**Background**

People recovering from nerve injury or stroke often cannot bend the elbow against a load, though they can still let it straighten. Rehabilitation researchers need a powered elbow exoskeleton brace for the right arm that gives this help in supervised lifting exercises. Our firm builds small series of rehabilitation equipment. It has assembly benches, a small workshop and an electronics corner, and can buy castings, mouldings, machining, sheet work, printing, textiles, forgings and circuit boards from outside.

**Goals**

- Bend the elbow from straight to 120 degrees at 60 degrees a second.
- Give 12 N m rated and 15 N m peak at the elbow, with 1.5 kg in the hand.
- Let a clinician set hard limits to bending and to straightening by hand, in steps of 15 degrees or finer. They must hold with the power off.
- Fit different adults: at least 35 mm of length adjustment on the upper arm and on the forearm, without tools.
- Run 1.5 hours of exercise on a charge.

**Constraints**

- 50 braces a year, at a works cost of about 2,500 euros each, tooling included in the first year.
- At most 1.2 kg on the arm and 3 kg in all.
- Nothing stands off the back by more than 70 mm, so that the wearer can sit in a chair.
- The structure carries 16 N m at the elbow and 39 N downward at the hand.
- The arm must not drop when power fails. The free left hand must reach an emergency stop, and must be able to free the elbow without tools.
- Indoor use, dry apart from sweat; wiped clean.

**Design reasoning**

**1. What the elbow asks**

The hand's grip sits 338 mm from the elbow axis. There 39 N makes 39 × 0.338 = 13.2 N m with the forearm level, and 1.5 kg alone makes 5 N m. The structure is sized for 16 N m. At the elbow, 12 N m at 60 deg/s is only 12.6 W. The wearer can let the arm straighten, so the drive needs to pull one way only.

**2. The motor goes on the back**

A gearmotor with brake and encoder weighs 450 g. The arm's frame is estimated at 0.8 to 1.0 kg, so a motor at the elbow brings it to 1.25 kg or more, over the limit. It would also need a further 4:1 stage to turn 3 N m into 12. I put the drive in a back pack and pull the forearm with a 2 mm braided cord through a sheath over the shoulder.

**3. A lever that grows with the load**

The cord leaves a bracket 132 mm above and 58 mm ahead of the pivot. It ends on a post, 112 mm along the forearm and 70 mm off its line. The lever is 66 mm with the arm straight and 131 mm at a right angle, where gravity asks most: 13.2 / 0.131 = 101 N. A round pulley of 66 mm radius would need 200 N there, and one of 131 mm radius would be a 262 mm disc on the elbow. The price is paid near 120 degrees, where the post nears the exit and the lever falls to about 70 mm.

The cord leaves the sheath at up to about 50 degrees, over a brass trumpet of 7 mm radius. Its eye turns on a swivelling thimble, so it isn't kinked at the post.

**4. Spool against gearmotor**

- The travel is 228 mm. A 25 mm spool carries the cord at 13.5 mm radius, so this takes 228 / 84.8 = 2.7 turns, laid side by side in a groove.
- At 90 rpm the cord runs at 127 mm/s and the whole bend takes 1.8 s.
- With the arm straight, 12 N m needs 182 N. With 78 % passed by pulley and sheath and 97 % by the trumpet, the spool needs 3.25 N m, against the gearmotor's rated 3. That will do only for short pulls, and a smaller spool would slow the arm.
- The spool has its own 688 bearings, so the cord's pull stays off the gearhead. A friction coupling slips at 3.6 N m.
- The board's current limit follows a potentiometer geared to the spool, since a fixed limit would overload the elbow where the lever is long. From 110 degrees to the stop it has to rise again, from 1.4 to 2.15 A, for 12 / 0.07 = 171 N; at 1.4 A, as in the model below, the elbow fades to 7 N m.

**5. A cord cannot push**

When the spool pays out, a slack cord could climb off it. A roller with a TPU tyre, geared to run a tenth faster than the cord, draws it out; a one-way clutch frees the roller during winding. The housing closes to 0.4 mm round spool, rollers and pulley. A load cell under the sheath's end lets the controller keep the cord taut.

**6. Frame on the outer side only**

A second frame inside the arm would take away most of the twist, but its two struts alone add about 140 g and lie against the ribs. The single frame therefore takes twist. On the upper arm the cuffs stand 100 mm apart, so 16 N m loads each with 160 N. Acting about 58 mm inward of the strut, that is about 9 N m of twist.

The upper strut is 7075 aluminium, 35 × 4 mm. Beside slot and notch 25 mm of width is left: 3 × 9,000 / (25 × 4²) = 67 MPa in shear, against about 290. The forearm strut is 3 mm. At the shortest wrist setting 308 N, 36 mm inward, twist it with 11 N m: 3 × 11,000 / (25 × 3²) = 147 MPa. Four rolled 6061 shells, 2.5 or 3 mm thick, carry 6 mm foam and straps.

**7. Hard limits in the hinge**

The forearm strut turns between two steel plates on a 6 mm pin with a plastic bush. Acetal washers 50 mm across steady it sideways. Dry indoor use allows an unsealed joint.

Both plates have notches every 10 degrees. Two sprung pawls, one for each limit, drop into them and meet the strut's shoulders at 28 mm radius: 16 / 0.028 = 570 N, shared by both plates. A tooth 2.3 mm wide and 1.5 thick gets half, about 1.6 mm above its root: 6 × 285 × 1.6 / (1.5 × 2.3²) = 345 MPa. Plain C45 yields at about that; hardened and tempered it reaches 490, which allows a rim 60 mm across. The thumb draws a pawl 4.5 mm to move it.

**8. Length without tools**

The top and wrist cuffs ride on sliders with 40 mm of travel in steps of 10, each held by a push-button catch. At its longest setting the upper slider's body has only 6.5 mm left on the strut. An 18 mm skid and a tongue behind the strut raise the hold to 24.5 mm.

**9. Stopping and letting go**

A spring-applied brake holds the motor without current. The pendant on the left shoulder strap has a latching stop with two contacts, which open when it is pressed: one feeds the power relay's coil, the other feeds the brake and unlocks the motor bridge. To free the elbow, the left hand presses the button of a 5 mm ball lock pin and pulls it; the cord's eye leaves its clevis.

The forearm would then fall, so a sling comes with the brace: 700 mm of self-gripping webbing, 25 mm wide. It is drawn tight from the grip's ring to the top slider's loop before the pin is pulled, each end turned back on itself. The words SLING FIRST are engraved on the pin's handle, one on each side of the button, and filled in white.

**10. A flat pack**

The gearmotor lies across the back beside a 42 mm deep battery. From light pipe to back pad the pack is 61 mm deep. The battery holds 22.2 V × 1.8 Ah = 40 Wh.

No wire runs along the arm. Inside the pack nine keyed plugs, no two alike, join the leads to one board. The pendant's lead follows the shoulder strap and has slack for taking it in hand.

**11. Fifty a year**

There are 25 different nylon pieces. At an assumed 2,500 euros a mould, tooling would cost 62,500 euros, or 1,250 a brace in the first year: half the cost aim. They are printed from PA12 powder, with melted-in inserts for most machine screws and slots or play where printed lengths scatter.

**Making**

- Struts, plates, pawls, shells, hand bar: laser cut, then bent, rolled or hardened as needed. The 7075 hand bar and upper strut have bend radii of 5 times their thickness, too tight for T6: they are bent soft and hardened afterwards.
- Bearing plates and clevis: milled. The seats are bored in one holding, since printed nylon wouldn't keep the gears' centres.
- Spool, shaft, ferrules, thimble, rollers: turned. Gears: hobbed acetal.
- Pads: cut foam. Straps: hot-cut self-gripping webbing.
- Bought: gearmotor, coupling, bearings, clutch, lock pin, load cell, potentiometer, battery, switches, sheath, liner and cord.

**Assembly and service**

1. Load the stops, lay them on the dial and stack the hinge on its pivot pin. Rivet it last, with the pin lining up the plates.
2. Rivet on the biceps cuff. Screw the cord post and its bracket to the forearm strut, then rivet the forearm cuff on through the bracket. Add sliders, outer cuffs, grip and sheath bracket.
3. Build the drive between its plates, add bell and gearmotor, and glue the sheath into its ferrules.
4. Fit drive, board and battery in the case on its harness.
5. Lay the arm's ferrule in its split socket. Draw the cord through, press its knot into the spool and tie its eye.
6. Fit idler spring, hatch and cover. A worn cord is renewed with cover and hatch off and the lock pin drawn.

**Check against the brief**

- Range, 120 degrees: met.
- Speed: 67 deg/s on average, but 127 / 131 rad/s = 56 deg/s at a right angle, both at 24 V; the battery's 22.2 V give about 62 and 51. Missed there. The gearmotor must turn at 98 rpm, even on a nearly empty battery: 1.05 × 131 / 84.8 = 1.62 turns a second.
- 12 N m rated: missed at both ends. At the motor's rated 3 N m the straight arm gets 11 N m. At the stop 12 N m needs 171 × 0.0135 / (0.78 × 0.97) = 3.05 N m at the spool, so with the limit's rise it gets 11.8 there; 12 is for short pulls. The new gearmotor must be rated 3.6 N m, a tenth above the 3.25 needed, and the coupling must slip above that; the sheath's loss has to be measured first. The current limit's rise toward the stop has to be set on a dummy arm, with cord and sheath stretched by the load: 5 degrees too early, 2.15 A would give 18 N m, more than the structure is sized for. The gearmotor will weigh more, and its brake needs checking.
- 15 N m peak: 140 N × 0.111 m = 15.5 N m at 50 degrees, to be tested.
- 1.5 kg in the hand: at the stop it asks an estimated 6.5 N m with the forearm, against 7.2 in the model, 11.8 once the limit rises, or 9 at the board's lower limit. With the forearm level it asks about 7.7; to be tested.
- 16 N m and 39 N: to be tested. At the shortest wrist setting the forearm cuffs stand 52 mm apart and see 308 N, so their straps must be closed and skin pressure watched. The board therefore starts with a limit of 9 N m: 9 / 0.052 = 173 N, no more than 16 N m puts on the cuffs at the longest setting, 16 / 0.092 = 174 N. Short forearms then get less help than the 12 N m asked. For longer ones the clinician raises the limit by holding both pendant buttons while turning on the main switch. Pressures measured under the pads on a dummy arm must confirm the 9 N m or lower it, and show from which wrist setting it may be raised.
- Hard limits: 10 degree steps, met; their strength is to be tested.
- Length: 40 mm on each part, met.
- Mass: estimated at 0.8 to 1.0 kg on the arm and 2.45 kg in all; a sum of the pieces comes nearer 2.7. To be weighed with the heavier gearmotor, for which 0.3 kg is left.
- Depth on the back: 62 mm over the harness's buckles, met.
- Charge: 40 Wh gives two hours at 20 W; to be tested.
- Power failure: the brake slips at an estimated 175 N in the cord, and 1.5 kg asks at most 6.5 / 0.07 = 93; to be tested. The arm can still bend, or be pushed straight against it, but at a right angle that takes 175 × 0.131 = 23 N m, more than the structure's 16. The new brake must slip by 16 / 0.131 = 122 N.
- Emergency stop in reach: to be tried on wearers. Release without tools: met, but a load should be set down or supported first, because the elbow is then free. The sling holds the forearm; without it the arm still falls. At a right angle it carries 13.2 / 0.197 = 67 N, and most at about 40 degrees, where grip and sling have levers of 232 and 111 mm: 39 × 0.232 / 0.111 = 82 N, for which ring and loop are to be tested. To be tried with the left hand alone.
- Sweat and wiping: to be tested. The blackened steel in the hinge and the glued-in foam are the weak spots: plates and pawls must change to a hardened stainless steel, the pads to closed-cell foam.
- Volume: all processes suit 50 a year.
- Cost: not costed. Printed nylon, flat laser-cut pieces and a bought gearmotor keep tooling low, but all pieces and the hours of assembly must be priced against the 2,500 euros before release.

**Still short of pull, and free to fall**

The model below doesn't have the sling, the words on the pin's handle, the current limit's rise, the 9 N m starting limit, the stainless plates and pawls, the closed-cell pads, or the new gearmotor with its brake and coupling yet. Sling and words must come before anyone wears the brace, gearmotor and coupling before it is released for the speed and torque asked. Nobody wears it without the sling within reach, or before the lower limit for short forearms and the current limit's rise toward the stop have been proved on a dummy arm.

design.py (build123d, millimetres) builds the pieces and their assembly, and ends with product, the parts list, where each made piece names the folder of its shop programs. Its other words: bodies: what moves as one, the first standing still; joins: how the copies of a body hold; joints: a tree, each at 0 in the pose drawn; flexible: thin and springy; stops: copies that meet at the end of a range; couples: gears, screws, belts and cables; springs: their two ends; cables: drawn only; order: each copy with the way it comes from, and how far; show: about six seconds of the product at work; stands: false if it is held, hung or bolted down; mounted: what a wall, door or bench holds; set: formed after fitting; yearly: how many are made in a year; spec: the ratings, loads, sizes and flows of such a product; drives: what moves each axis; tools: tool points with their payload. Part 1 of 4:

FILE: design.py
"""Tendon-driven elbow brace for the right arm: dial hinge, struts and cuffs, Bowden sheath, and the drive pack on its harness."""

import math
from collections import namedtuple
from itertools import pairwise

from build123d import *


# ---------------------------------------------------------------- hinge
# The arm's sizes count from the pivot: x forward, y up, z outward from the forearm strut's inner face.
FLEXION = 120
FOREARM_ANGLE = FLEXION - 90
ELBOW_SPEED = 60  # degrees a second
STRUT_W, STRUT_T, STRUT_END = 35, 3, 213
UPPER_T = 4  # the upper strut, which the top cuff twists with 9 N m
STRUT_BACK = 18  # upper strut's middle behind the pivot
BEND_R = 20
JOGGLE, JOGGLE_FROM, JOGGLE_TO = 3, 64, 84  # the hinge stands off the elbow
UPPER_STRUT_FOOT = -16  # its leg between the plates is the elbow's fixed stop
LEG_PLAY = 0.5  # from the forearm strut's head and from the stop pin
PLATE_R, PLATE_T, PLATE_TOP = 30, 1.5, 63
SPACER_T, SPACER_H = 1, 16
INNER_FACE = -1  # inner plate's running face
OUTER_FACE = INNER_FACE + SPACER_T + UPPER_T
HINGE_RIVET_Y, HINGE_RIVET_PITCH = 52, 17
RIVET_HOLE, SMALL_RIVET_HOLE = 5.2, 3.2
PIVOT_D = 6
PIVOT_PLAY = 0.04
PIVOT_HEAD_D = 15
PIVOT_HEAD_H = 3.5
PIVOT_RIM = 1
PIVOT_THREAD = 4
PIVOT_THREAD_L = 7
PIVOT_RELIEF_D = 3
PIVOT_RELIEF_L = 1.5
PIVOT_KEY, PIVOT_KEY_DEEP, PIVOT_PILOT_DEEP = 2, 2, 3  # a key holds the pin at its tip while the nut is tightened
BUSH_OD, BUSH_FLANGE, BUSH_FLANGE_T = 8, 12, 1
THRUST_D, THRUST_BORE, THRUST_T = 50, 6.3, 0.8
NOTCH_STEP = 10
NOTCH_W, NOTCH_CORNER = 2.3, 0.5
NOTCH_FLANK_R, TOOTH_LAND = 29, 0.4  # beyond the straight flanks the teeth are pointed, so that the spring finds a notch for its pin
LUG_R = 35.5  # a lug behind each end notch stops the drawn pin
FLEXION_STOP = 75
EXTENSION_STOP = 205
STOP_SWING = 90
STOP_PIN_T, STOP_NOSE_R = 2, 26  # a flat pawl, 3 deep between the straight flanks of both plates' notches
STOP_SPINE, STOP_SEAT, STOP_OVER = (30.5, 35.5), 3.2, 0.5  # it reaches round the dial's rim into its button, and stands over the plates
STOP_TRAVEL = 4.5
HEAD_FREE_R = STOP_NOSE_R - 0.5  # the strut's head passes inside the stop pins
DIAL_R = PLATE_R
DIAL_T, DIAL_ROUND = 4, 2
DIAL_HUB_D = 10
DIAL_HUB_H = 4.2
DIAL_Z = OUTER_FACE + PLATE_T
DIAL_TOP = DIAL_Z + DIAL_T
DIAL_PEG_D, DIAL_PEG_HOLE, DIAL_PEG_R = 3, 3.4, 18  # the pivot pin centres the dial, the pegs only clock it
SCALE_R, SCALE_OUT = 17, 27.3
SCALE_T = 0.8
SCALE_FROM = -185
SCALE_TO = 60
TICK_FROM = 20
TICK_TO = 25
TICK_W = 0.4
TICK_DEEP = 0.3
RING_R = 13
RING_T = 1.8
CARRIER_END = 42.5
CARRIER_H = 5.7
SHOE_LIP_R, SHOE_LIP_T = 28.4, 1.2  # the carrier's shoe hooks under the dial's rim
SHOE_PEG, SHOE_PEG_D, SHOE_PEG_H = (31.5, 6.6), 2, 2.2
SHOE_PEG_HOLE, SHOE_PEG_SLOT = 2.3, 2.8  # a hole locates the shoe, a slot takes up the scatter of the printed pitches; epoxy fills both
BUTTON_W = 8
BUTTON_H = 4
BUTTON_FROM, BUTTON_FREE = 15.2, 0.5  # it stays clear of its carrier, so that the spring seats the pin on the notch's floor
THUMB_AT, THUMB, THUMB_PROUD = 36, (11, 6), 0.8
THUMB_DISH, THUMB_DISH_DEEP = (7.5, 3), 1
STOP_SPRING_D, STOP_SPRING_WIRE, STOP_SPRING_COILS = 3.5, 0.4, 10
STOP_SPRING_L, STOP_SPRING_FREE = 11, 14.5  # 2.6 N on the seated pin, 6 N on the drawn one
STOP_SPRING_X, STOP_LUG_T = 16.5, 1.5
SPRING_D = 3  # of the catches
SPRING_WIRE = 0.35
SPRING_L = 9
SPRING_FREE = 10.5
SPRING_COILS = 8
GAP = 0.25  # running play of printed pieces
BEARING_FIT, SHAFT_FIT = 0.006, 0.009  # interference of a bearing's rings: M7 in the plate, m5 on the spool's shaft
PRESS_FIT = 0.02  # of a pin in a reamed hole
CLUTCH_FIT = 0.02  # of the clutch's cup in its aluminium core: 10 R6
NYLON_PLAY = 0.1  # of a pin that is glued into nylon
STRETCH = 0.03  # of a foam or rubber sleeve
ELBOW_PAD_D, ELBOW_PAD_T = 50, 12

# ---------------------------------------------------------------- length settings
SLIDER_AT = 191
SLIDER_W = 46
SLIDER_T = 9.5  # over the strut
SLIDER_FROM = -24.5
SLIDER_TO = 22
SLIDER_SCREW, SLIDER_SCREW_PITCH = (5, 16, 11.5, 3.1), 28  # truss head: thread, length, head, height
NUT_D, NUT_L, NUT_HEAD_D, NUT_HEAD_H = 7, 10, 14, 1.8  # M5 sleeve nut, flat toward the skin
SLIDER_HOLE, M5_HOLE, SLOT_W = 7.3, 5.3, 7.4
RIB = (20.4, 7)  # stands in the strut's slot and takes the screws' squeeze
SKID_L, SKID_W, SKID_T = 18, 27, 2.5  # the upper slider reaches under the sheath bracket, and so keeps its hold on the strut at every setting
SKID_SCREW_AT = -37  # skid and tongue close round the strut
SLIDER_TRAVEL = 40
LENGTH_STEP = 10
LENGTH_NOTCH_W = 4
LENGTH_NOTCH_DEEP = 2.5
LENGTH_NOTCH_R = 1
SLIDE_PLAY, BACK_T = 0.2, 2
LOOP_TOP = 35
LOOP_SLOT = (7, 36)
LOOP_SLOT_AT = 26
LOOP_T = 5
CATCH_W = 8
CATCH_T = 2
CATCH_TRAVEL = 3
CATCH_BUTTON = 10
CATCH_FACE = 16
CATCH_OUT = 25
CATCH_FAR = 19
CATCH_Z = GAP
CATCH_SPRING_Y, CATCH_SPRING_Z = 18, 5.5  # its pocket keeps a wall of 1.25 over the catch's channel
SKID_FROM, SKID_TOP = SLIDER_FROM - SKID_L, CATCH_Z + SKID_T
UPPER_REACH = -22  # the upper catch's tooth lies this far down the strut
TONGUE_W = 20
TONGUE_FOOT_W = 28
TONGUE_FOOT_L = 7
TONGUE_END = 110
STRUT_HOLES, STRUT_HOLE_D = (41, 71), 5.5

# ---------------------------------------------------------------- cuffs
# corners: the shell's outer face lies round these circles (across, outward, radius), from the buckle's side on
Cuff = namedtuple("Cuff", "corners at width pad_width holes hole_d thickness")
SHELL_T = 2.5  # each pair of cuffs takes the drive's torque as a couple: 170 N on the forearm's, 300 N at their shortest setting
THICK_SHELL_T = 3  # the top shell with its vents, and the forearm's on its two rivets
PAD_T = 6
WEB_T = 1.5
WEB_W = 38
SHELL_LAP = 12
PAD_GAP = 4
PAD_HOLE = 9.6  # for the rivets' anvil and for a screwdriver on the sleeve nuts
CUFF_RIVET_PITCH = 20
RIVETED = [(-CUFF_RIVET_PITCH / 2, 0), (CUFF_RIVET_PITCH / 2, 0)]
TOP_AT, WRIST_AT = 189.5, 188
SLIDER_SCREWS = [SLIDER_AT - SLIDER_SCREW_PITCH / 2, SLIDER_AT + SLIDER_SCREW_PITCH / 2]
TOP_CUFF = Cuff([(18, -50, 50), (22, -78, 34), (-10, -74, 38), (-8, -40, 40)], TOP_AT, 44, 52, [(0, TOP_AT - s) for s in SLIDER_SCREWS], SLIDER_HOLE,
                THICK_SHELL_T)
BICEPS_CUFF = Cuff([(15, -42, 42), (24, -66, 32), (-8, -62, 36), (-15, -28, 28)], 89, 38, 52, RIVETED, RIVET_HOLE, SHELL_T)
FOREARM_CUFF = Cuff([(15, -27, 27), (3, -58, 30), (-27, -58, 30), (-15, -40, 40)], 96, 44, 48, RIVETED, RIVET_HOLE, THICK_SHELL_T)
WRIST_CUFF = Cuff([(9, -23, 23), (23, -41, 23), (-13, -41, 23), (-13, -23, 23)], WRIST_AT, 48, 52, [(0, WRIST_AT - s) for s in SLIDER_SCREWS], SLIDER_HOLE,
                  SHELL_T)
CUFFS = [TOP_CUFF, BICEPS_CUFF, FOREARM_CUFF, WRIST_CUFF]
VENT_SLOT, VENT_ROUND = (20, 5), 37
BUCKLE_L, BUCKLE_NOSE = 24, 0.5
BUCKLE_W = 46
BUCKLE_H = 9
BUCKLE_BASE = 10
BUCKLE_BASE_T = 2.7
BUCKLE_SLOT = 40
BUCKLE_WINDOW = (4, 10)
RAMP_L, RAMP_TOE = 2, 0.7  # turns the strap's tip up the slot
BAR_D = 3
BAR_AT, BAR_END = 17.5, BUCKLE_L - BAR_D / 2  # the middles of the flat bar's round edges
CLOTH_GAP = 0.1
BAR_CLEAR = 4.5  # under the bar: three times the strap's thickness
BAR_Z, BAR_WRAP = BAR_CLEAR + BAR_D / 2, (BAR_D + WEB_T) / 2 + CLOTH_GAP
SMALL_RIVET_PITCH, KEEPER_L, KEEPER_T = 24, 10, 1.2

# ---------------------------------------------------------------- brackets
M3_HOLE = 3.4
M3_CBORE = 6.2
M25_HOLE = 2.9
M25_CBORE = 5.2
INSERT_L = 4
BRACKET_AT = 141.5
BRACKET_H = 50
BRACKET_T = 8
BRACKET_PITCH = (45, 31)
EAR_R = 4.8
POCKET_DEEP = 3.5
BRACKET_BACK_T, BRACKET_BACK_TOP, BRACKET_SEAT = 6, 21, 3.8
BRACKET_DOWELS, BRACKET_DOWEL_D, DOWEL_SEAT = [(-9, -16), (9, -16)], 3, 3.5
SOCKET_EXIT, SOCKET_TILT, SOCKET_SEAT = (76.5, -9.5), 11, 4.3
SOCKET_SCREWS = [(66.5, 8.5), (88, 8.5), (84.5, -5.5)]
SOCKET_OUTLINE = [(77, 17.3, 1), (93, 14.2, 2), (88.5, -9, 3), (83, -10.8, 2), (69, -8, 2)]
SOCKET_NECK = [(62, 0.5), (60, 13.5)]
FERRULE_D = 9.5
FERRULE_L = 17
NOSE_D = 6
NOSE_L = 8
FERRULE_BORE = 8.1
FERRULE_DEEP = 15
CORD_HOLE = 3
MOUTH_R = 1  # at the drive, where the cord runs straight in
TRUMPET_R, TRUMPET_ANGLE = 7, 70  # at the arm, where it leaves up to about 50 degrees off the axis
TRUMPET_D, TRUMPET_RIM, FERRULE_NECK_D = 13.5, 1, 7
LINER_SEAT_D, LINER_SEAT_L = 4.1, 2  # centres the liner on the cord's hole
FORE_PITCH = 44
FORE_EAR_R = 5.5
FORE_T = 8
FORE_WAIST = 19
BACKING_T = 3
POST_SEAM = 30
FORE_SUNK = 2
POST_SCREW = (0, 38)
POST_HEAD = (13, 69)
POST_LEAN = 22
POST_W = 22
POST_PITCH = 13
POST_TOP = 10.5
POST_CORNER, POST_HEAD_T = 3, 5.5  # the cord's clevis lies in a rebate behind the head
CORD_D = 2
CORD_PIN_AT = (2, 2)
CORD_PIN_D, CORD_PIN_GRIP, CORD_PIN_TIP, CORD_PIN_PLAY = 5, 20, 6, 0.5  # the quick release: a ball lock pin 5 x 20, drawn toward the free hand
CORD_PIN_HOLE, LOCK_BALL, LOCK_OVER, LOCK_ROOM_D, LOCK_LAND = 5.05, 1.6, 5.6, 7, 2  # its balls lock behind a land in the outer cheek
RELEASE_SHOULDER, RELEASE_HANDLE, RELEASE_BUTTON_D, RELEASE_TRAVEL = (9, 2), (32, 12, 13), 6, 2.5
CHEEK_T, CLEVIS_GAP, INNER_CHEEK_T, CLEVIS_BOSS_D = 5, 6.4, 4, 10
CLEVIS_WEB, CLEVIS_WEB_ANGLE = 6.3, -45  # the web lies on the side of the pin that the cord never comes to
THIMBLE_BORE, THIMBLE_ROOT_D, THIMBLE_D, THIMBLE_W, THIMBLE_GROOVE = 5.1, 7, 11.5, 6, 2
EYE_R = (THIMBLE_ROOT_D + CORD_D) / 2
KNOT_AT = 10  # from the pin

# ---------------------------------------------------------------- hand bar and grip
HAND_BAR_W = 15
HAND_BAR_T = 4
HAND_BAR_Z = 7
HAND_BAR_START = 169
HAND_BAR_BEND_R = 20
CRANK_AT = 271
CRANK_ANGLE = 28
CRANK_R = 45
CRANK_L = 81
GRIP_IN = 36
GRIP_AT = 68
GRIP_LEAN = 21
GRIP_SCREW_PITCH = 14
LEG_END = GRIP_IN + 13
GRIP_D = 34
TUBE_D = 28
TUBE_WALL = 1
COLLAR_D = 31
COLLAR_FROM = 5
TUBE_FROM = 12
SLEEVE_L = 80
TUBE_L = 90
CAP_FROM = 96
CAP_TO = 106
RING_BAR = (29, 109.5)
RING_BACK = 8
RING_DROOP = 12
BARREL_D = 6
BARREL_L = 25
RING_WIRE = 1.6
RING_SIZE = (30, 20)
RING_CORNER = 2.5
RING_GAP = 1

# ---------------------------------------------------------------- sheath
SHEATH_D = 8
SHEATH_BORE = 5
LINER_D, LINER_BORE = 4, 3
SHEATH_WAY = [(72, 2, 210), (70, 14, 266), (47, 40, 330), (3, 74, 379), (-58, 117, 402), (-110, 155, 390), (-141, 179, 347)]  # forward, inward, up
PACK_ENTRY, PACK_TILT = (-145, 185, 280), 11

# ---------------------------------------------------------------- drive, from the spool's middle: x up, y toward the wearer, z toward the motor
SPOOL_D = 25
GROOVE_PITCH, GROOVE_DEEP, GROOVE_ROOT, GROOVE_ANGLE = 2.4, 0.8, 1.2, 60  # a left-handed groove lays the turns side by side
SPOOL_OUTSIDE = SPOOL_D + 2 * GROOVE_DEEP
SPOOL_END = 8
BOSS_D = 10
BOSS_L = 1
CORD_R = (SPOOL_D + CORD_D) / 2
STOPPER_D, STOPPER_DEEP, ANCHOR_Z = 5.5, 6.5, -4.5  # the cord's knot is pressed into a pocket
ANCHOR_FLOOR = 9  # from which an open slot, as wide as the cord, leads to the groove
SHAFT_D = 8
SPOOL_BORE, SHAFT_END_D, SHAFT_STEP = 8.02, 7.98, 26  # the spool slides over the shaft, and the coupling on its end
SHAFT_CHAMFER = 0.5
SHAFT_FLAT = 7
SHAFT_FROM = -14
SHAFT_TO = 37
SHAFT_FLATS = [(-4, 19), (29, SHAFT_TO)]
MODULE = 1
SPOOL_TEETH = 39
FEED_TEETH = 25  # the feed roller runs a tenth faster than the cord
BACKLASH = 0.1
GEAR_W = 6
HUB_L = 5
SPOOL_HUB_D = 20
FEED_HUB_D = 18
GEAR_SCREW_L = 6
END_PLAY = 0.4  # outlasts the scatter of the printed housing between the plates
BAY_FROM, BAY_TO = -SPOOL_END - BOSS_L, SPOOL_END + GEAR_W + HUB_L + BOSS_L
SIDE_T = 6
SIDE_X = (-23, 66)
SIDE_Y = (-24, 22)
SIDE_R = 4
SPOOL_BEARING, FEED_BEARING = (8, 16, 5, 10.6), (6, 13, 5, 8.2)  # 688 and 686: bore, outside, width, inner ring
FEED_ANGLE = 12
FEED_D = 19
FEED_CORE_D = 14
FEED_W = 14
FEED_SHAFT_L = 40
CLUTCH = (6, 10, 15)  # HFL0615, with its own bearings
FEED_DISTANCE = MODULE * (SPOOL_TEETH + FEED_TEETH) / 2
IDLER_D = 8
IDLER_W = 8
IDLER_PIN = 3
IDLER_PIN_L = 14
IDLER_PIVOT = (36, -15.5)
IDLER_CHEEK = 7.5
IDLER_SWING = 6.8  # until it meets the feed roller with no cord between them
IDLER_SPRING_D = 5
IDLER_SPRING_WIRE = 0.6
IDLER_SPRING_L = 8
IDLER_SPRING_FREE = 10.5
IDLER_SPRING_COILS = 4
IDLER_SPRING_Y = -21
PULLEY_ROOT_D = 10
PULLEY_D = 14
PULLEY_W = 9
PULLEY_HUB_D = 7
PULLEY_PIN = 4
PULLEY_GROOVE = 2.5
RUN_PLAY = 0.1
PIN_L = 35
SHOULDER_FREE = 2
LEAD_IN = 0.3
FOOT_DEEP = 10
OUTLET_Y, OUTLET_Z = -15, 1.5  # in line with the middle of the turns that are paid out
GUARD_GAP = 0.4  # the housing closes round spool, rollers and pulley, so that a slack cord has no way off them
NIP_OPENING = 13  # the feed roller's guard ends in blunt lips, this far apart along the cord
DECK_Z, DECK_T = SPOOL_END - 0.5, 1.5  # parts the cord from the gears
CHANNEL_D = 3.6  # the cord's way from the spool to the ferrule
HATCH_X, HATCH_MOUTH = (-15.5, 58.5), (-8, 50)  # under the cover: it lays the cord's whole way open, from the spool to the ferrule
HATCH_SEAT, HATCH_SUNK, HATCH_SCREWS = SIDE_Y[0] + 5, 2, [(-11.5, 0), (54, -4.5)]
POT_D, POT_L, POT_BUSH_D, POT_BUSH_L, POT_SHAFT_L, POT_LUG_AT = 22.2, 19, 9, 7.9, 20.6, 7.4  # precision potentiometer of 7/8 inch, shaft 6
POT_ANGLE, POT_EAR_T = 180, 3
SEAT_X = 55
CELL_X = 60
CELL_D = 13
CELL_H = 5
SIDE_SCREWS = [(-18, -17), (-18, 17), (60, -2), (60, 15)]
BELL_SCREWS, BELL_PEGS, FOOT_SCREWS = [(18, -17), (18, 17)], [(-6, -20), (6, -20)], (-8, 48)
BELL_D = 40
BELL_WALL = 2.6
BELL_FLANGE_T = 4
BELL_L = 38
PEG_HOLE = 3.2
MOTOR_Z = BAY_TO + SIDE_T + BELL_L
MOTOR_D = 36
GEARHEAD_L = 39.5
MOTOR_L = 50
BRAKE_L = 20
ENCODER_L = 12
MOTOR_BOSS = 22
MOTOR_PCD = 28
MOTOR_SHAFT_L = 20
LEAD_ANGLE = -45  # the leads leave the motor upward and toward the cover
COUPLING_D, COUPLING_HUB_D = 30, 20  # a friction coupling: it slips at 3.6 N m
COUPLING_L, COUPLING_FACE, COUPLING_NUT = 28, 11, 18
COUPLING_HUB = 9  # the spool's shaft ends with its hub
COUPLING_Z = SHAFT_TO - COUPLING_HUB
COUPLING_SCREWS = (5, 23)

# ---------------------------------------------------------------- case, board, harness, pendant
WALL = 2
CASE_X = (-63, 70.5)
CASE_Z = (-30, 200)
CASE_R = 10
NECK_D = 16
NECK_TOP = 85
CASE_FLOOR, CASE_ROOF = SIDE_Y[1], SIDE_Y[0] - 0.5
COVER_SCREWS, COVER_SEAT, CASE_BOSS_D = [(x, z) for x in (-57, 64.5) for z in (-24, 194)], -21, 8
COVER_HOLE, COVER_CBORE = 3.6, 6.5  # M3: ISO 273 coarse, DIN 974
COVER_SLOT = 4.2  # the cover is located at the sheath's neck; slots at the far end take up the scatter of the printed lengths
PANEL_SCREWS = [(-14, 191), (14, 191)]
BATTERY, BATTERY_AT = (35, 42, 105), (-43.5, 70)
BOARD = (150, 44)
BOARD_T = 1.6
BOARD_AT = (45, 112)
BOARD_LIFT = 5
BOARD_HOLE = 3.2
BOARD_SCREWS = [(x, y) for x in (-71, -10, 71) for y in (-18, 18)]
PLUGS = {"battery": (59, 15), "switch": (58, -15), "pendant": (-52, -17), "motor": (14.5, -15.5), "brake": (44, -16), "sensors": (-26.5, 17), "cell": (-59.5, 17),
         "position": (-40.5, 17), "charge": (70.5, -9)}
STATUS_LED = (-63.5, -13.3)
PIPE_D, PIPE_L, PIPE_HEAD_D, PIPE_HEAD_H = 3, 40, 4, 0.8  # leads the LED's light to the cover
Series = namedtuple("Series", "name pitch end back front height")  # JST crimp housings: their ends and faces beyond the contacts
VH = Series("VH", 3.96, 1.15, -4, 1.2, 13)
XH = Series("XH", 2.5, 1.65, -2.6, 1.55, 7.5)
PH = Series("PH", 2, 1.15, -2, 0.9, 6.8)
SOCKET_FLOOR = 0.8
SOCKETS = {"battery": (VH, 2, 180), "switch": (VH, 4, 180), "motor": (VH, 3, 0), "brake": (XH, 2, 0), "sensors": (PH, 7, 0), "pendant": (PH, 5, 0),
           "cell": (PH, 4, 0), "position": (PH, 3, 0), "charge": (PH, 2, 0)}  # series, ways, turn; no two plugs are alike
SWITCH_AT, JACK_AT, GLAND_AT = (-42, 4), (4, 160), (45, 0)
PANEL_T = 1.5
PANEL_CHAMFER = 0.3
PANEL_X = (-92, 95)
STRAP_Z = (-38, 208)
BACK_PAD_T = 8
STRAP_ROOT, STRAP_BUCKLE = 85, -90
STRAP_TAIL = 45  # lies back on the strap and grips it
STRAP_WAY = [(100, 70 + WEB_T / 2, 70), (56, 87, 88), (-24, 82, 30), (-45, 10 + WEB_T / 2, -10)]  # over the shoulder, down the chest, under the arm
PENDANT = (80, 36, 42)
PENDANT_R = 6
STOP_AT = -20
RUN_AT = (8, 27)
RUN_TRAVEL = 1.5
GUARD_D, GUARD_BORE, GUARD_H = 18, 14.6, 4.5  # collars that stand over the run buttons
LID_PITCH = (70, 26)
PENDANT_GLAND_Z = -31
CLIP_W = 30
CLIP_T = 3
CLIP_GAP = 1.2
CLIP_ROOT = 3
CLIP_BASE = 2.5  # keeps the strap off the lid's screws
CLIP_BARB = 0.7

PIVOT_HEIGHT = PLATE_R
CENTRED_UP, CENTRED_DOWN = (Align.CENTER, Align.CENTER, Align.MIN), (Align.CENTER, Align.CENTER, Align.MAX)


# ================================================================ geometry
def polar(radius, angle, centre=(0, 0)):
    return (centre[0] + radius * math.cos(math.radians(angle)), centre[1] + radius * math.sin(math.radians(angle)))


def heading(a, b):
    """Direction of the tangent from circle a to circle b, each (x, y, radius); a positive radius lies to the left."""
    return math.degrees(math.atan2(b[1] - a[1], b[0] - a[0]) - math.asin((b[2] - a[2]) / math.dist(a[:2], b[:2])))


def rounded(corners):
    """A polygon whose corners (x, y, radius) are rounded; the radius may be left off."""
    ends = []
    for before, corner, after in zip(corners[-1:] + corners[:-1], corners, corners[1:] + corners[:1]):
        at, radius = Vector(corner[:2]), corner[2] if len(corner) > 2 else 0
        a, b = (Vector(before[:2]) - at).normalized(), (Vector(after[:2]) - at).normalized()
        half = math.acos(max(-1, min(1, a.dot(b)))) / 2
        ends.append((at + a * (radius / math.tan(half)), at + (a + b).normalized() * (radius / math.sin(half) - radius),
                     at + b * (radius / math.tan(half))) if radius else (at,))
    with BuildSketch() as sketch:
        with BuildLine():
            for this, following in zip(ends, ends[1:] + ends[:1]):
                if len(this) == 3:
                    ThreePointArc(*this)
                Line(this[-1], following[0])
        make_face()
    return sketch.sketch


def wrapped(circles):
    """The outline of a belt laid anticlockwise round circles (x, y, radius); a negative radius makes a hollow."""
    ways = [heading(a, b) for a, b in zip(circles, circles[1:] + circles[:1])]
    with BuildSketch() as sketch:
        with BuildLine():
            for k, (circle, following) in enumerate(zip(circles, circles[1:] + circles[:1])):
                sense = math.copysign(1, circle[2])
                turn = sense * (sense * (ways[k] - ways[k - 1]) % 360)
                if circle[2]:
                    ThreePointArc(*[polar(circle[2], ways[k - 1] + part * turn - 90, circle) for part in (0, 0.5, 1)])
                Line(polar(circle[2], ways[k] - 90, circle), polar(following[2], ways[k] - 90, following))
        make_face()
    return sketch.sketch


def oblong(x0, x1, y0, y1, radius=0):
    return rounded([(x0, y0, radius), (x1, y0, radius), (x1, y1, radius), (x0, y1, radius)])


def sector(inner, outer, start, end):
    with BuildSketch() as sketch:
        with BuildLine():
            for radius in (inner, outer):
                ThreePointArc(*[polar(radius, a) for a in (start, (start + end) / 2, end)])
            for a in (start, end):
                Line(polar(inner, a), polar(outer, a))
        make_face()
    return sketch.sketch


def level(z):
    return Plane.XY.offset(z)


def across(y):
    """A sketch plane at that y, with x as it is and z upward; it looks toward -y."""
    return Plane.XZ.offset(-y)


def facing(at, way, x=None):
    """A place whose z points that way."""
    return Location(Plane(origin=at, z_dir=way, x_dir=x))


Leg = namedtuple("Leg", "start length point way radius")


class Course:
    """The middle line of a bent strip in the XZ plane: straights and arcs round circles (x, z, radius), left for a positive radius."""

    def __init__(self, circles, thickness):
        self.thickness, self.legs, s = thickness, [], 0
        ways = [heading(a, b) for a, b in zip(circles, circles[1:])]
        for k, (a, b) in enumerate(zip(circles, circles[1:])):
            if k:
                length = abs(a[2]) * math.radians(math.copysign(1, a[2]) * (ways[k] - ways[k - 1]) % 360)
                self.legs.append(Leg(s, length, polar(a[2], ways[k - 1] - 90, a), ways[k - 1], a[2]))
                s += length
            p, q = polar(a[2], ways[k] - 90, a), polar(b[2], ways[k] - 90, b)
            self.legs.append(Leg(s, math.dist(p, q), p, ways[k], 0))
            s += math.dist(p, q)
        self.length = s

    def along(self, leg, part=0.0):
        return self.legs[leg].start + part * self.legs[leg].length

    def spot(self, s, left=0.0):
        leg = [self.legs[0], *(g for g in self.legs if g.start <= s)][-1]
        if not leg.radius:
            return polar(left, leg.way + 90, polar(s - leg.start, leg.way, leg.point)), leg.way
        way = leg.way + math.degrees((s - leg.start) / leg.radius)
        return polar(leg.radius - left, way - 90, polar(leg.radius, leg.way + 90, leg.point)), way

    def place(self, s, left=0.0):
        """x along the strip, y across it, z out of its left face."""
        (x, z), way = self.spot(s, left)
        return Pos(x, 0, z) * Rot(0, -way, 0)

    def profile(self, first, last):
        marks, half = [first, *(g.start for g in self.legs if first < g.start < last), last], self.thickness / 2
        with BuildSketch() as sketch:
            with BuildLine():
                for a, b in zip(marks, marks[1:]):
                    for left in (-half, half):
                        if abs(self.spot(a)[1] - self.spot((a + b) / 2)[1]) % 360 > 1e-6 and [g for g in self.legs if g.start <= (a + b) / 2][-1].radius:
                            ThreePointArc(*[self.spot(s, left)[0] for s in (a, (a + b) / 2, b)])
                        else:
                            Line(self.spot(a, left)[0], self.spot(b, left)[0])
                for s in (first, last):
                    Line(self.spot(s, -half)[0], self.spot(s, half)[0])
            make_face()
        return sketch.sketch


def strip(course, first, last, width, corner=0):
    """The strip from first to last along its course, with rounded corners."""
    with BuildPart() as part:
        with BuildSketch(Plane.XZ):
            add(course.profile(first, last))
        extrude(amount=width / 2, both=True)
        if corner:
            for s, inward in ((first, 1), (last, -1)):
                with BuildSketch(Plane(course.place(s + inward * corner / 2))):
                    add(oblong(-corner, corner, -width, width).moved(Pos(-inward * corner / 2, 0)))
                    with Locations((inward * 1.5 * corner, 0)):
                        RectangleRounded(4 * corner, width, corner, mode=Mode.SUBTRACT)
                extrude(amount=course.thickness / 2 + 1, both=True, mode=Mode.SUBTRACT)
    return part.part


def involute(teeth):
    """Spur teeth of 20 degrees, the first on +x."""
    pitch = MODULE * teeth / 2
    base, tip, root = pitch * math.cos(math.radians(20)), pitch + MODULE, pitch - 1.25 * MODULE
    roll = lambda r: math.degrees(math.sqrt(max((r / base) ** 2 - 1, 0)) - math.acos(min(base / r, 1)))
    half = lambda r: math.degrees((math.pi * MODULE / 2 - BACKLASH) / (2 * pitch)) + roll(pitch) - roll(r)
    with BuildSketch() as sketch:
        with BuildLine():
            for k in range(teeth):
                middle, step = 360 * k / teeth, 360 / teeth
                for side in (-1, 1):
                    ThreePointArc(*[polar(r, middle + side * half(r)) for r in (root, pitch, tip)])
                ThreePointArc(*[polar(tip, middle + side * half(tip)) for side in (-1, 0, 1)])
                ThreePointArc(*[polar(root, middle + a) for a in (half(root), step / 2, step - half(root))])
        make_face()
    return sketch.sketch


def turned(corners):
    """A solid of revolution about z through the corners (radius, z, rounding)."""
    with BuildPart() as part:
        with BuildSketch(Plane.XZ):
            add(rounded(corners))
        revolve(axis=Axis.Z)
    return part.part


def tube(outside, bore, length):
    with BuildPart() as part:
        with BuildSketch():
            Circle(outside / 2)
            Circle(bore / 2, mode=Mode.SUBTRACT)
        extrude(amount=length)
    return part.part


# ================================================================ hinge and struts
HINGE_RIVETS = [(-STRUT_BACK + side * HINGE_RIVET_PITCH / 2, HINGE_RIVET_Y) for side in (-1, 1)]
NOTCH_ANGLES = range(EXTENSION_STOP, FLEXION_STOP + 361, NOTCH_STEP)
NOTCH_FLOOR_R = STOP_NOSE_R - (NOTCH_W - STOP_PIN_T) / 2  # the pin's edges seat in the floor's corners
LENGTH_STEPS = range(0, SLIDER_TRAVEL + 1, LENGTH_STEP)
HINGE_LEVEL = OUTER_FACE - UPPER_T / 2
UPPER_FACE = OUTER_FACE - JOGGLE  # the upper strut's outer face above the joggle: the cord's plane
MID_BEND = BEND_R + UPPER_T / 2
UPPER_COURSE = Course([(UPPER_STRUT_FOOT, HINGE_LEVEL, 0), (JOGGLE_FROM, HINGE_LEVEL - MID_BEND, -MID_BEND), (JOGGLE_TO, HINGE_LEVEL - JOGGLE + MID_BEND, MID_BEND),
                       (STRUT_END, HINGE_LEVEL - JOGGLE, 0)], UPPER_T)
CUFF_HOLES = [(BICEPS_CUFF.at, y) for y, _ in RIVETED]
DOWEL_HOLES, DOWEL_HOLE_D = [(BRACKET_AT + y, x) for x, y in BRACKET_DOWELS], BRACKET_DOWEL_D + 0.2


def length_notches(places, side):
    with BuildSketch() as sketch:
        with Locations(*[(x, side * (STRUT_W / 2 - LENGTH_NOTCH_DEEP + LENGTH_NOTCH_W)) for x in places]):
            RectangleRounded(LENGTH_NOTCH_W, 2 * LENGTH_NOTCH_W, LENGTH_NOTCH_R)
    return sketch.sketch


def beside_notch(angle, radius, aside):
    return polar(aside, angle + 90, polar(radius, angle))


def hinge_stem(top, play=0.0):
    """The upper strut's band, down to the lugs that flank the two end notches."""
    rear, front, flank = -STRUT_BACK - STRUT_W / 2, -STRUT_BACK + STRUT_W / 2, NOTCH_W / 2 + play
    return rounded([(0, 0), beside_notch(FLEXION_STOP, DIAL_PEG_R, flank), (*beside_notch(FLEXION_STOP, LUG_R, flank), 0.5), (front, LUG_R + 1.5, 2), (front, top, 2),
                    (rear, top, 2), (rear, -8, 6), (*beside_notch(EXTENSION_STOP, LUG_R, -flank), 0.5), beside_notch(EXTENSION_STOP, DIAL_PEG_R, -flank)])


def make_upper_strut():
    """x up the arm from the pivot, y rearward."""
    with BuildPart() as strut:
        add(strip(UPPER_COURSE, 0, UPPER_COURSE.length, STRUT_W, 1))
        with BuildSketch(Plane(Rot(0, 0, -90) * Pos(STRUT_BACK, 0))):
            add(hinge_stem(2 * STRUT_END, LEG_PLAY / 2))
            Circle(HEAD_FREE_R + LEG_PLAY, mode=Mode.SUBTRACT)
        extrude(amount=2 * JOGGLE, both=True, mode=Mode.INTERSECT)
        with BuildSketch():
            with Locations(*[(y, x + STRUT_BACK) for x, y in HINGE_RIVETS], *CUFF_HOLES):
                Circle(RIVET_HOLE / 2)
            with Locations(*DOWEL_HOLES):
                Circle(DOWEL_HOLE_D / 2)
            SlotCenterPoint((STRUT_END, 0), (SLIDER_AT + SKID_FROM + SLOT_W / 2 - 0.5, 0), SLOT_W)
            add(length_notches([SLIDER_AT + UPPER_REACH + step for step in LENGTH_STEPS], -1))
        extrude(amount=2 * JOGGLE, both=True, mode=Mode.SUBTRACT)
    return strut.part


def make_forearm_strut():
    half, flexed, straight = STRUT_W / 2, FLEXION_STOP - FOREARM_ANGLE, EXTENSION_STOP - 270
    with BuildPart() as strut:
        with BuildSketch():
            add(sector(HEAD_FREE_R - 5, PLATE_R, straight, flexed))
            with Locations(*[Rot(0, 0, a) * Pos(PLATE_R, 0) for a in (straight, flexed)]):
                Rectangle(PLATE_R, STOP_PIN_T, mode=Mode.SUBTRACT)  # shoulders that lie flat on the stop pins
            Circle(HEAD_FREE_R)
            add(rounded([(15, -half), (23.5, -24.5, 1.5), (31, -20.5, 10), (46, -half, 60), (STRUT_END, -half, 4), (STRUT_END, half, 4), (15, half)]))
            Circle(BUSH_OD / 2, mode=Mode.SUBTRACT)
            with Locations(*[(x, 0) for x in STRUT_HOLES]):
                Circle(STRUT_HOLE_D / 2, mode=Mode.SUBTRACT)
            with Locations(*[(FOREARM_CUFF.at, y) for y, _ in RIVETED]):
                Circle(RIVET_HOLE / 2, mode=Mode.SUBTRACT)
            with Locations((SLIDER_AT - SLIDER_TRAVEL / 2, 0)):
                SlotOverall(SLIDER_SCREW_PITCH + SLIDER_TRAVEL + NUT_D, SLOT_W, mode=Mode.SUBTRACT)  # its ends stop the sleeve nuts
            add(length_notches([SLIDER_AT - step for step in LENGTH_STEPS], 1), mode=Mode.SUBTRACT)
        extrude(amount=STRUT_T)
    return strut.part


def make_hinge_plate():
    half = NOTCH_W / 2
    mouth = polar(PLATE_R, NOTCH_STEP / 2 - math.degrees(TOOTH_LAND / 2 / PLATE_R))
    flank = [(NOTCH_FLANK_R, half), mouth, (LUG_R, mouth[1])]
    with BuildPart() as plate:
        with BuildSketch():
            Circle(PLATE_R)
            with Locations(*[Rot(0, 0, a) for a in NOTCH_ANGLES]):
                add(rounded(flank + [(x, -y) for x, y in flank[::-1]]), mode=Mode.SUBTRACT)
            add(hinge_stem(PLATE_TOP))
            with Locations(*[Rot(0, 0, a) for a in NOTCH_ANGLES]):
                add(oblong(NOTCH_FLOOR_R, PLATE_R + 1, -half, half, NOTCH_CORNER), mode=Mode.SUBTRACT)
            Circle(PIVOT_D / 2, mode=Mode.SUBTRACT)
            with PolarLocations(DIAL_PEG_R, 2, 90):
                Circle(DIAL_PEG_HOLE / 2, mode=Mode.SUBTRACT)
            with Locations(*HINGE_RIVETS):
                Circle(RIVET_HOLE / 2, mode=Mode.SUBTRACT)
        extrude(amount=PLATE_T)
    return plate.part


def make_hinge_spacer():
    with BuildPart() as spacer:
        with BuildSketch():
            RectangleRounded(STRUT_W, SPACER_H, 2)
            with GridLocations(HINGE_RIVET_PITCH, 0, 2, 1):
                Circle(RIVET_HOLE / 2, mode=Mode.SUBTRACT)
        extrude(amount=SPACER_T)
    return spacer.part


def make_thrust_washer():
    return tube(THRUST_D, THRUST_BORE, THRUST_T)


def make_inner_washer():
    return tube(THRUST_D, BUSH_FLANGE + 0.3, BUSH_FLANGE_T)


PIVOT_Z = DIAL_TOP + DIAL_HUB_H
PIVOT_L = PIVOT_Z - INNER_FACE + PLATE_T
PIVOT_DOME_R = ((PIVOT_HEAD_D / 2) ** 2 + (PIVOT_HEAD_H - PIVOT_RIM) ** 2) / (2 * (PIVOT_HEAD_H - PIVOT_RIM))


def make_pivot_pin():
    """z = 0 under the head."""
    shank, thread, end = (PIVOT_D - PIVOT_PLAY) / 2, PIVOT_THREAD / 2, -PIVOT_L - PIVOT_THREAD_L
    with BuildPart() as pin:
        Cylinder(PIVOT_HEAD_D / 2, PIVOT_HEAD_H, align=CENTRED_UP)
        with Locations((0, 0, PIVOT_HEAD_H - PIVOT_DOME_R)):
            Sphere(PIVOT_DOME_R, mode=Mode.INTERSECT)
        add(turned([(0, 0), (shank, 0), (shank, 0.3 - PIVOT_L), (shank - 0.3, -PIVOT_L), (PIVOT_RELIEF_D / 2, -PIVOT_L),
                    (PIVOT_RELIEF_D / 2, -PIVOT_L - PIVOT_RELIEF_L), (thread, -PIVOT_L - PIVOT_RELIEF_L), (thread, end + 0.5), (thread - 0.5, end), (0, end)]))
        with BuildSketch(level(end)):
            RegularPolygon(PIVOT_KEY / 2, 6, major_radius=False)
        extrude(amount=PIVOT_KEY_DEEP, mode=Mode.SUBTRACT)
        with Locations((0, 0, end)):
            Cylinder(PIVOT_KEY / 2, PIVOT_PILOT_DEEP, align=CENTRED_UP, mode=Mode.SUBTRACT)
    return pin.part


STOP_Z = 0.2  # carriers, buttons and shoes run with this play on the dial


def make_dial():
    with BuildPart() as dial:
        Cylinder(DIAL_R, DIAL_T, align=CENTRED_UP)
        fillet(dial.edges().sort_by(Axis.Z)[-1], DIAL_ROUND)
        with BuildSketch():
            Circle(DIAL_R + 1)
            Circle(HEAD_FREE_R, mode=Mode.SUBTRACT)
        extrude(amount=SHOE_LIP_T + 2 * STOP_Z, mode=Mode.SUBTRACT)  # rebate for the shoes' lips and the pins' noses
        with BuildSketch(level(DIAL_T)):
            add(sector(SCALE_R - 0.2, SCALE_OUT + 0.2, SCALE_FROM - 0.5, SCALE_TO + 0.5))
        extrude(amount=-SCALE_T, mode=Mode.SUBTRACT)
        Cylinder(DIAL_HUB_D / 2, DIAL_T + DIAL_HUB_H, align=CENTRED_UP)
        chamfer(dial.edges().sort_by(Axis.Z)[-1], 0.3)
        with PolarLocations(DIAL_PEG_R, 2, 90):
            Cylinder(DIAL_PEG_D / 2, PLATE_T - 0.2, align=CENTRED_DOWN)
        Hole(PIVOT_D / 2 + 0.1)
    return dial.part


TICK_ANGLES = range(SCALE_FROM + NOTCH_STEP, SCALE_TO, NOTCH_STEP)


def make_scale():
    with BuildPart() as scale_plate:
        with BuildSketch():
            add(sector(SCALE_R, SCALE_OUT, SCALE_FROM, SCALE_TO))
        extrude(amount=SCALE_T)
        with BuildSketch(level(SCALE_T)):
            with Locations(*[Rot(0, 0, a) * Pos((TICK_FROM + TICK_TO) / 2, 0) for a in TICK_ANGLES]):
                Rectangle(TICK_TO - TICK_FROM, TICK_W)
        extrude(amount=-TICK_DEEP, mode=Mode.SUBTRACT)
    return scale_plate.part


SHOE_PEGS = [(SHOE_PEG[0], side * SHOE_PEG[1]) for side in (-1, 1)]


def carrier_plan(inside):
    with BuildSketch() as sketch:
        add(rounded([(10, -6), (23, -6.5, 10), (32, -9.5, 6), (CARRIER_END, -8, 4), (CARRIER_END, 8, 4), (32, 9.5, 6), (23, 6.5, 10), (10, 6)]))
        Circle(inside, mode=Mode.SUBTRACT)
    return sketch.sketch


def thumb_room():
    return oblong(THUMB_AT - THUMB[1] / 2 - BUTTON_FREE, 2 * CARRIER_END, -THUMB[0] / 2 - GAP, THUMB[0] / 2 + GAP, THUMB[1] / 2)


def button_room():
    with BuildSketch() as sketch:
        add(oblong(BUTTON_FROM - BUTTON_FREE, CARRIER_END, -BUTTON_W / 2 - GAP, BUTTON_W / 2 + GAP))
        add(thumb_room())
    return sketch.sketch


def stop_carrier(ring_z):
    """x outward from the pivot, z = 0 on the dial; the two carriers' rings lie one above the other."""
    roof, lug = STOP_Z + BUTTON_H + 0.2, STOP_SPRING_X + STOP_SPRING_L
    with BuildPart() as carrier:
        with BuildSketch(level(STOP_Z)):
            add(carrier_plan(RING_R + 0.3))
        extrude(amount=CARRIER_H - STOP_Z)
        chamfer(carrier.edges().group_by(Axis.Z)[-1], 0.4)
        with BuildSketch(level(STOP_Z)):
            with Locations(SHOE_PEGS[0]):
                Circle(SHOE_PEG_HOLE / 2)
            with Locations(SHOE_PEGS[1]):
                SlotOverall(SHOE_PEG_SLOT, SHOE_PEG_HOLE, rotation=90)
        extrude(amount=SHOE_PEG_H + 0.3, mode=Mode.SUBTRACT)
        with BuildSketch(level(ring_z)):
            Circle(RING_R)
            add(oblong(0, RING_R + 1, -5.5, 5.5))
            Circle(DIAL_HUB_D / 2 + 0.15, mode=Mode.SUBTRACT)
        extrude(amount=RING_T)
        with BuildSketch(level(roof)):
            add(button_room())
            add(oblong(lug, lug + STOP_LUG_T, -STOP_SPRING_D / 2, STOP_SPRING_D / 2), mode=Mode.SUBTRACT)  # the spring's seat
        extrude(amount=-roof - DIAL_T, mode=Mode.SUBTRACT)
        with BuildSketch(level(roof)):
            add(thumb_room())
        extrude(amount=CARRIER_H, mode=Mode.SUBTRACT)  # the prongs that are left guard the thumb tab
        with BuildSketch(level(CARRIER_H)):
            with Locations((20, 0)):
                Circle(3)
            with Locations((27.5, 0)):
                RectangleRounded(5, 10, 0.8)
        extrude(amount=-0.4, mode=Mode.SUBTRACT)
    return carrier.part


def make_flexion_carrier():
    return stop_carrier(STOP_Z)


def make_extension_carrier():
    return stop_carrier(2 * STOP_Z + RING_T)


def make_stop_shoe():
    """The button's floor outside the dial; its lip holds the carrier down."""
    sole = STOP_Z - DIAL_T
    with BuildPart() as shoe:
        with BuildSketch(level(sole)):
            add(carrier_plan(DIAL_R + 0.3))
        extrude(amount=DIAL_T)
        with BuildSketch(level(sole)):
            add(carrier_plan(SHOE_LIP_R))
        extrude(amount=SHOE_LIP_T)
        with BuildSketch():
            add(button_room())
        extrude(amount=STOP_Z, mode=Mode.SUBTRACT)
        with BuildSketch():
            add(oblong(0, STOP_SPINE[1] + STOP_TRAVEL, -STOP_PIN_T / 2 - GAP, STOP_PIN_T / 2 + GAP))
        extrude(amount=-DIAL_T, mode=Mode.SUBTRACT)  # the slot's end stops the drawn pin
        with Locations(*[(x, y, STOP_Z) for x, y in SHOE_PEGS]):
            Cylinder(SHOE_PEG_D / 2, SHOE_PEG_H, align=CENTRED_UP)
        chamfer(shoe.edges().group_by(Axis.Z)[-1], 0.3)
    return shoe.part


def make_stop_button():
    window, top, slot = STOP_SPRING_D / 2 + GAP, CARRIER_H + THUMB_PROUD, (STOP_PIN_T + NYLON_PLAY) / 2
    with BuildPart() as button:
        with BuildSketch(level(STOP_Z)):
            add(oblong(BUTTON_FROM, THUMB_AT, -BUTTON_W / 2, BUTTON_W / 2, 0.5))
            add(oblong(STOP_SPRING_X, STOP_SPRING_X + STOP_SPRING_L + STOP_LUG_T + BUTTON_FREE, -window, window), mode=Mode.SUBTRACT)
        extrude(amount=BUTTON_H)
        with BuildSketch(level(STOP_Z)):
            with Locations((THUMB_AT, 0)):
                SlotOverall(*THUMB, rotation=90)
        extrude(amount=top - STOP_Z)
        fillet(button.edges().group_by(Axis.Z)[-1], 0.6)
        with BuildSketch(level(top)):
            with Locations((THUMB_AT, 0)):
                SlotOverall(*THUMB_DISH, rotation=90)
        extrude(amount=-THUMB_DISH_DEEP, taper=30, mode=Mode.SUBTRACT)
        with BuildSketch(level(STOP_Z)):
            add(oblong(STOP_SPINE[0] - NYLON_PLAY / 2, STOP_SPINE[1] + NYLON_PLAY / 2, -slot, slot))
        extrude(amount=STOP_SEAT, mode=Mode.SUBTRACT)  # the pin's seat
    return button.part


def make_stop_pin():
    """x outward from the pivot, y = 0 on the dial."""
    (inner, outer), top = STOP_SPINE, STOP_Z + STOP_SEAT
    nose, foot = STOP_OVER - DIAL_T, INNER_FACE - PLATE_T - STOP_OVER - DIAL_TOP
    with BuildPart() as pin:
        with BuildSketch():
            add(rounded([(STOP_NOSE_R, foot, 0.3), (PLATE_R + 2, foot, 2), (outer, nose - PLATE_T, 4), (outer, top, 0.3), (inner, top, 0.3), (inner, nose, 0.3),
                         (STOP_NOSE_R, nose, 0.3)]))
        extrude(amount=STOP_PIN_T)
    return pin.part


def make_stop_spring():
    return tube(STOP_SPRING_D, STOP_SPRING_D - 2 * STOP_SPRING_WIRE, STOP_SPRING_L)


def make_spring():
    return tube(SPRING_D, SPRING_D - 2 * SPRING_WIRE, SPRING_L)


def make_elbow_pad():
    return tube(ELBOW_PAD_D, 12, ELBOW_PAD_T)

# ================================================================ length settings: x along the strut, z = 0 on its outer face
def catch_plan(side, reach, play=0.0, travel=0.0):
    """The catch's cross bar and arm; its button lies toward side."""
    with BuildSketch() as sketch:
        add(oblong(-CATCH_W / 2 - play, CATCH_W / 2 + play, *sorted((side * CATCH_OUT, -side * (CATCH_FAR + travel)))))
        if reach:
            add(oblong(reach - LENGTH_NOTCH_W / 2 + 0.3 - 4 * play, 0, *sorted((-side * (CATCH_FAR - 7 - play), -side * (CATCH_FAR + travel)))))
    return sketch.sketch


def slider(side, reach, strut_t):
    half, floor = SLIDER_W / 2, -strut_t - SLIDE_PLAY
    with BuildPart() as body:
        with BuildSketch(level(floor)):
            add(oblong(SLIDER_FROM, SLIDER_TO, -half, half, 1.5))
        extrude(amount=SLIDER_T - floor)
        fillet(body.edges().group_by(Axis.Z)[-1], 1.4)
        with BuildSketch(level(CATCH_Z)):
            Rectangle(2 * SLIDER_W, STRUT_W + 2 * GAP)
        extrude(amount=-2 * strut_t, mode=Mode.SUBTRACT)  # the strut's channel
        with BuildSketch(level(CATCH_Z)):
            RectangleRounded(*RIB, 1.5)
        extrude(amount=floor - CATCH_Z)
        with BuildSketch(level(CATCH_Z + CATCH_T + GAP)):
            add(catch_plan(side, reach, GAP, CATCH_TRAVEL))
        extrude(amount=-3 * strut_t, mode=Mode.SUBTRACT)
        with BuildSketch():
            with Locations((0, side * (CATCH_FACE - CATCH_TRAVEL - 0.4 + 10))):
                RectangleRounded(CATCH_BUTTON + 2, 20, 1)  # the button's notch
        extrude(amount=SLIDER_T + 1, both=True, mode=Mode.SUBTRACT)
        with Locations(facing((0, 0, 0), (0, 0, -1), (1, 0, 0))):
            with GridLocations(SLIDER_SCREW_PITCH, 0, 2, 1):
                CounterBoreHole(M5_HOLE / 2, SLIDER_HOLE / 2, HAND_BAR_Z - STRUT_T + SLIDE_PLAY)
        with Locations(facing((0, side * (CATCH_SPRING_Y - SPRING_L), CATCH_SPRING_Z), (0, side, 0))):
            Cylinder(SPRING_D / 2 + GAP, SPRING_L, align=CENTRED_UP, mode=Mode.SUBTRACT)
    return body.part


def make_upper_slider():
    with BuildPart() as body:
        add(slider(1, UPPER_REACH, UPPER_T))
        with BuildSketch(level(SLIDER_T - 1.5)):
            add(rounded([(SLIDER_TO - 3, -SLIDER_W / 2), (LOOP_TOP, -SLIDER_W / 2, 6), (LOOP_TOP, SLIDER_W / 2, 6), (SLIDER_TO - 3, SLIDER_W / 2)]))
            with Locations((LOOP_SLOT_AT, 0)):
                RectangleRounded(*LOOP_SLOT, 2, mode=Mode.SUBTRACT)  # for a sling
        extrude(amount=-LOOP_T)
        with BuildSketch(level(CATCH_Z)):
            add(rounded([(SKID_FROM, -SKID_W / 2, 2), (SLIDER_FROM, -SKID_W / 2), (SLIDER_FROM, SKID_W / 2), (SKID_FROM, SKID_W / 2, 2)]))
        extrude(amount=SKID_T)
        with BuildSketch(level(CATCH_Z)):
            half, end = RIB[1] / 2, -(SLIDER_SCREW_PITCH + SLIDER_HOLE) / 2 - GAP
            add(rounded([(SKID_FROM, -half, half - 0.1), (end, -half, 1.5), (end, half, 1.5), (SKID_FROM, half, half - 0.1)]))
        extrude(amount=-CATCH_Z - UPPER_T - SLIDE_PLAY)  # the skid's rib
        with Locations((SKID_SCREW_AT, 0)):
            Hole(2)  # M3 insert
    return body.part


def make_wrist_slider():
    with BuildPart() as body:
        add(slider(-1, 0, STRUT_T))
        with BuildSketch(level(HAND_BAR_Z - STRUT_T)):
            add(oblong(HAND_BAR_START - SLIDER_AT - GAP, SLIDER_W, -HAND_BAR_W / 2 - SLIDE_PLAY, HAND_BAR_W / 2 + SLIDE_PLAY))
        extrude(amount=HAND_BAR_T + GAP, mode=Mode.SUBTRACT)  # the screws close it on the hand bar
    return body.part


def catch(side, reach, strut_t):
    tooth = LENGTH_NOTCH_W - 0.6
    with BuildPart() as piece:
        with BuildSketch(level(CATCH_Z)):
            add(catch_plan(side, reach))
        extrude(amount=CATCH_T)
        with BuildSketch(level(CATCH_Z)):
            add(oblong(-CATCH_BUTTON / 2, CATCH_BUTTON / 2, *sorted((side * CATCH_FACE, side * CATCH_OUT)), 1.5))
        extrude(amount=SLIDER_T - CATCH_Z - 0.5)
        fillet(piece.edges().group_by(Axis.Z)[-1], 1)
        with BuildSketch(level(CATCH_Z)):
            tip = STRUT_W / 2 - LENGTH_NOTCH_DEEP
            add(rounded([(reach - tooth / 2, -side * CATCH_FAR), (reach - tooth / 2, -side * tip, LENGTH_NOTCH_R - 0.2),
                         (reach + tooth / 2, -side * tip, LENGTH_NOTCH_R - 0.2), (reach + tooth / 2, -side * CATCH_FAR)]))
            add(oblong(-CATCH_W / 2, CATCH_W / 2, *sorted((side * (STRUT_W / 2 + CATCH_TRAVEL + 0.4), side * CATCH_OUT))))  # heel on the slider's back
        extrude(amount=-CATCH_Z - strut_t)
        with Locations(facing((0, side * CATCH_SPRING_Y, CATCH_SPRING_Z), (0, -side, 0))):
            Cylinder(SPRING_D / 2 + GAP, SPRING_L, align=CENTRED_UP, mode=Mode.SUBTRACT)
    return piece.part


def make_upper_catch():
    return catch(1, UPPER_REACH, UPPER_T)


def make_wrist_catch():
    return catch(-1, 0, STRUT_T)


def slider_back(tongue):
    half, end = SLIDER_W / 2, TONGUE_END - SLIDER_AT
    foot = [(SLIDER_FROM, TONGUE_W / 2, 1), (end + TONGUE_FOOT_L, TONGUE_W / 2), (end + TONGUE_FOOT_L, TONGUE_FOOT_W / 2, 0.5), (end, TONGUE_FOOT_W / 2, 2)] * tongue
    edge = [(SLIDER_TO, half, 1.5), (SLIDER_FROM, half, 1.5), *foot]
    with BuildPart() as back:
        with BuildSketch():
            add(rounded(edge + [(x, -y, *r) for x, y, *r in edge[::-1]]))
            with GridLocations(SLIDER_SCREW_PITCH, 0, 2, 1):
                Circle(SLIDER_HOLE / 2, mode=Mode.SUBTRACT)
            if tongue:
                with Locations((SKID_SCREW_AT, 0)):
                    Circle(M3_HOLE / 2, mode=Mode.SUBTRACT)
        extrude(amount=-BACK_T)
    return back.part


def make_tongue():
    return slider_back(True)


def make_slider_back():
    return slider_back(False)


# ================================================================ cuffs: x across the limb toward the buckle, y along it, z = 0 on the shell's seat
ROOT_FLAT, SEAT_FLAT, BUCKLE_FLAT = 2, 4, 6  # legs of a cuff's course


def cuff_course(cuff, depth, thickness):
    a, b, c, d = [(x, z, depth + thickness / 2 - r) for x, z, r in cuff.corners]
    return Course([b, c, d, a, b, c], thickness)


def shell_course(cuff):
    return cuff_course(cuff, 0, cuff.thickness)


def pad_course(cuff):
    return cuff_course(cuff, cuff.thickness, PAD_T)


def on_shell(cuff, leg, part):
    course = shell_course(cuff)
    return course.place(course.along(leg, part), cuff.thickness / 2)


def buckle_place(cuff):
    return on_shell(cuff, BUCKLE_FLAT, 0.5) * Pos(-BUCKLE_L / 2, 0, 0)


def keeper_place(cuff):
    return on_shell(cuff, ROOT_FLAT, 0.5) * Pos(0, 0, WEB_T)


def rivet_pair(place):
    return [place * Pos(0, side * SMALL_RIVET_PITCH / 2, 0) for side in (-1, 1)]


BUCKLE_RIVET = Pos(BUCKLE_BASE / 2, 0, BUCKLE_BASE_T)


def shell(cuff, vents=False):
    course = shell_course(cuff)
    middle = course.along(SEAT_FLAT) - course.legs[SEAT_FLAT].point[0]
    with BuildPart() as band:
        add(strip(course, course.along(ROOT_FLAT) - SHELL_LAP, course.along(BUCKLE_FLAT, 1) + SHELL_LAP, cuff.width, 6))
        with Locations(*cuff.holes):
            Hole(cuff.hole_d / 2, 2 * cuff.thickness)
        with Locations(*rivet_pair(buckle_place(cuff) * BUCKLE_RIVET), *rivet_pair(keeper_place(cuff))):
            Hole(SMALL_RIVET_HOLE / 2, BUCKLE_BASE_T + 2 * cuff.thickness)
        if vents:
            with BuildSketch(*[Plane(course.place(middle + side * VENT_ROUND)) for side in (-1, 1)]):
                SlotOverall(*VENT_SLOT, rotation=90)
            extrude(amount=cuff.thickness, both=True, mode=Mode.SUBTRACT)
    return band.part


def pad(cuff, tongue=False):
    course = pad_course(cuff)
    with BuildPart() as band:
        add(strip(course, course.along(0, 0.5) + PAD_GAP, course.along(8, 0.5) - PAD_GAP, cuff.pad_width))
        with BuildSketch():
            with Locations(*cuff.holes):
                Circle(PAD_HOLE / 2)
            if tongue:
                with Locations((0, -cuff.pad_width / 2)):
                    RectangleRounded(TONGUE_FOOT_W + 2, 12, 2)
        extrude(amount=-cuff.thickness - PAD_T - 2, mode=Mode.SUBTRACT)
    return band.part


def strap_course(cuff):
    """From the keeper round the limb, under the buckle's bar and back onto itself."""
    _, b, c, d = [(x, z, r + WEB_T / 2) for x, z, r in cuff.corners]
    edges = [(buckle_place(cuff) * Pos(x, 0, BAR_Z)).position for x in (BAR_AT, BAR_END)]
    return Course([d, c, b, *[(edge.X, edge.Z, -BAR_WRAP) for edge in edges], *[(x, z, -r - WEB_T - CLOTH_GAP) for x, z, r in (b, c)]], WEB_T)
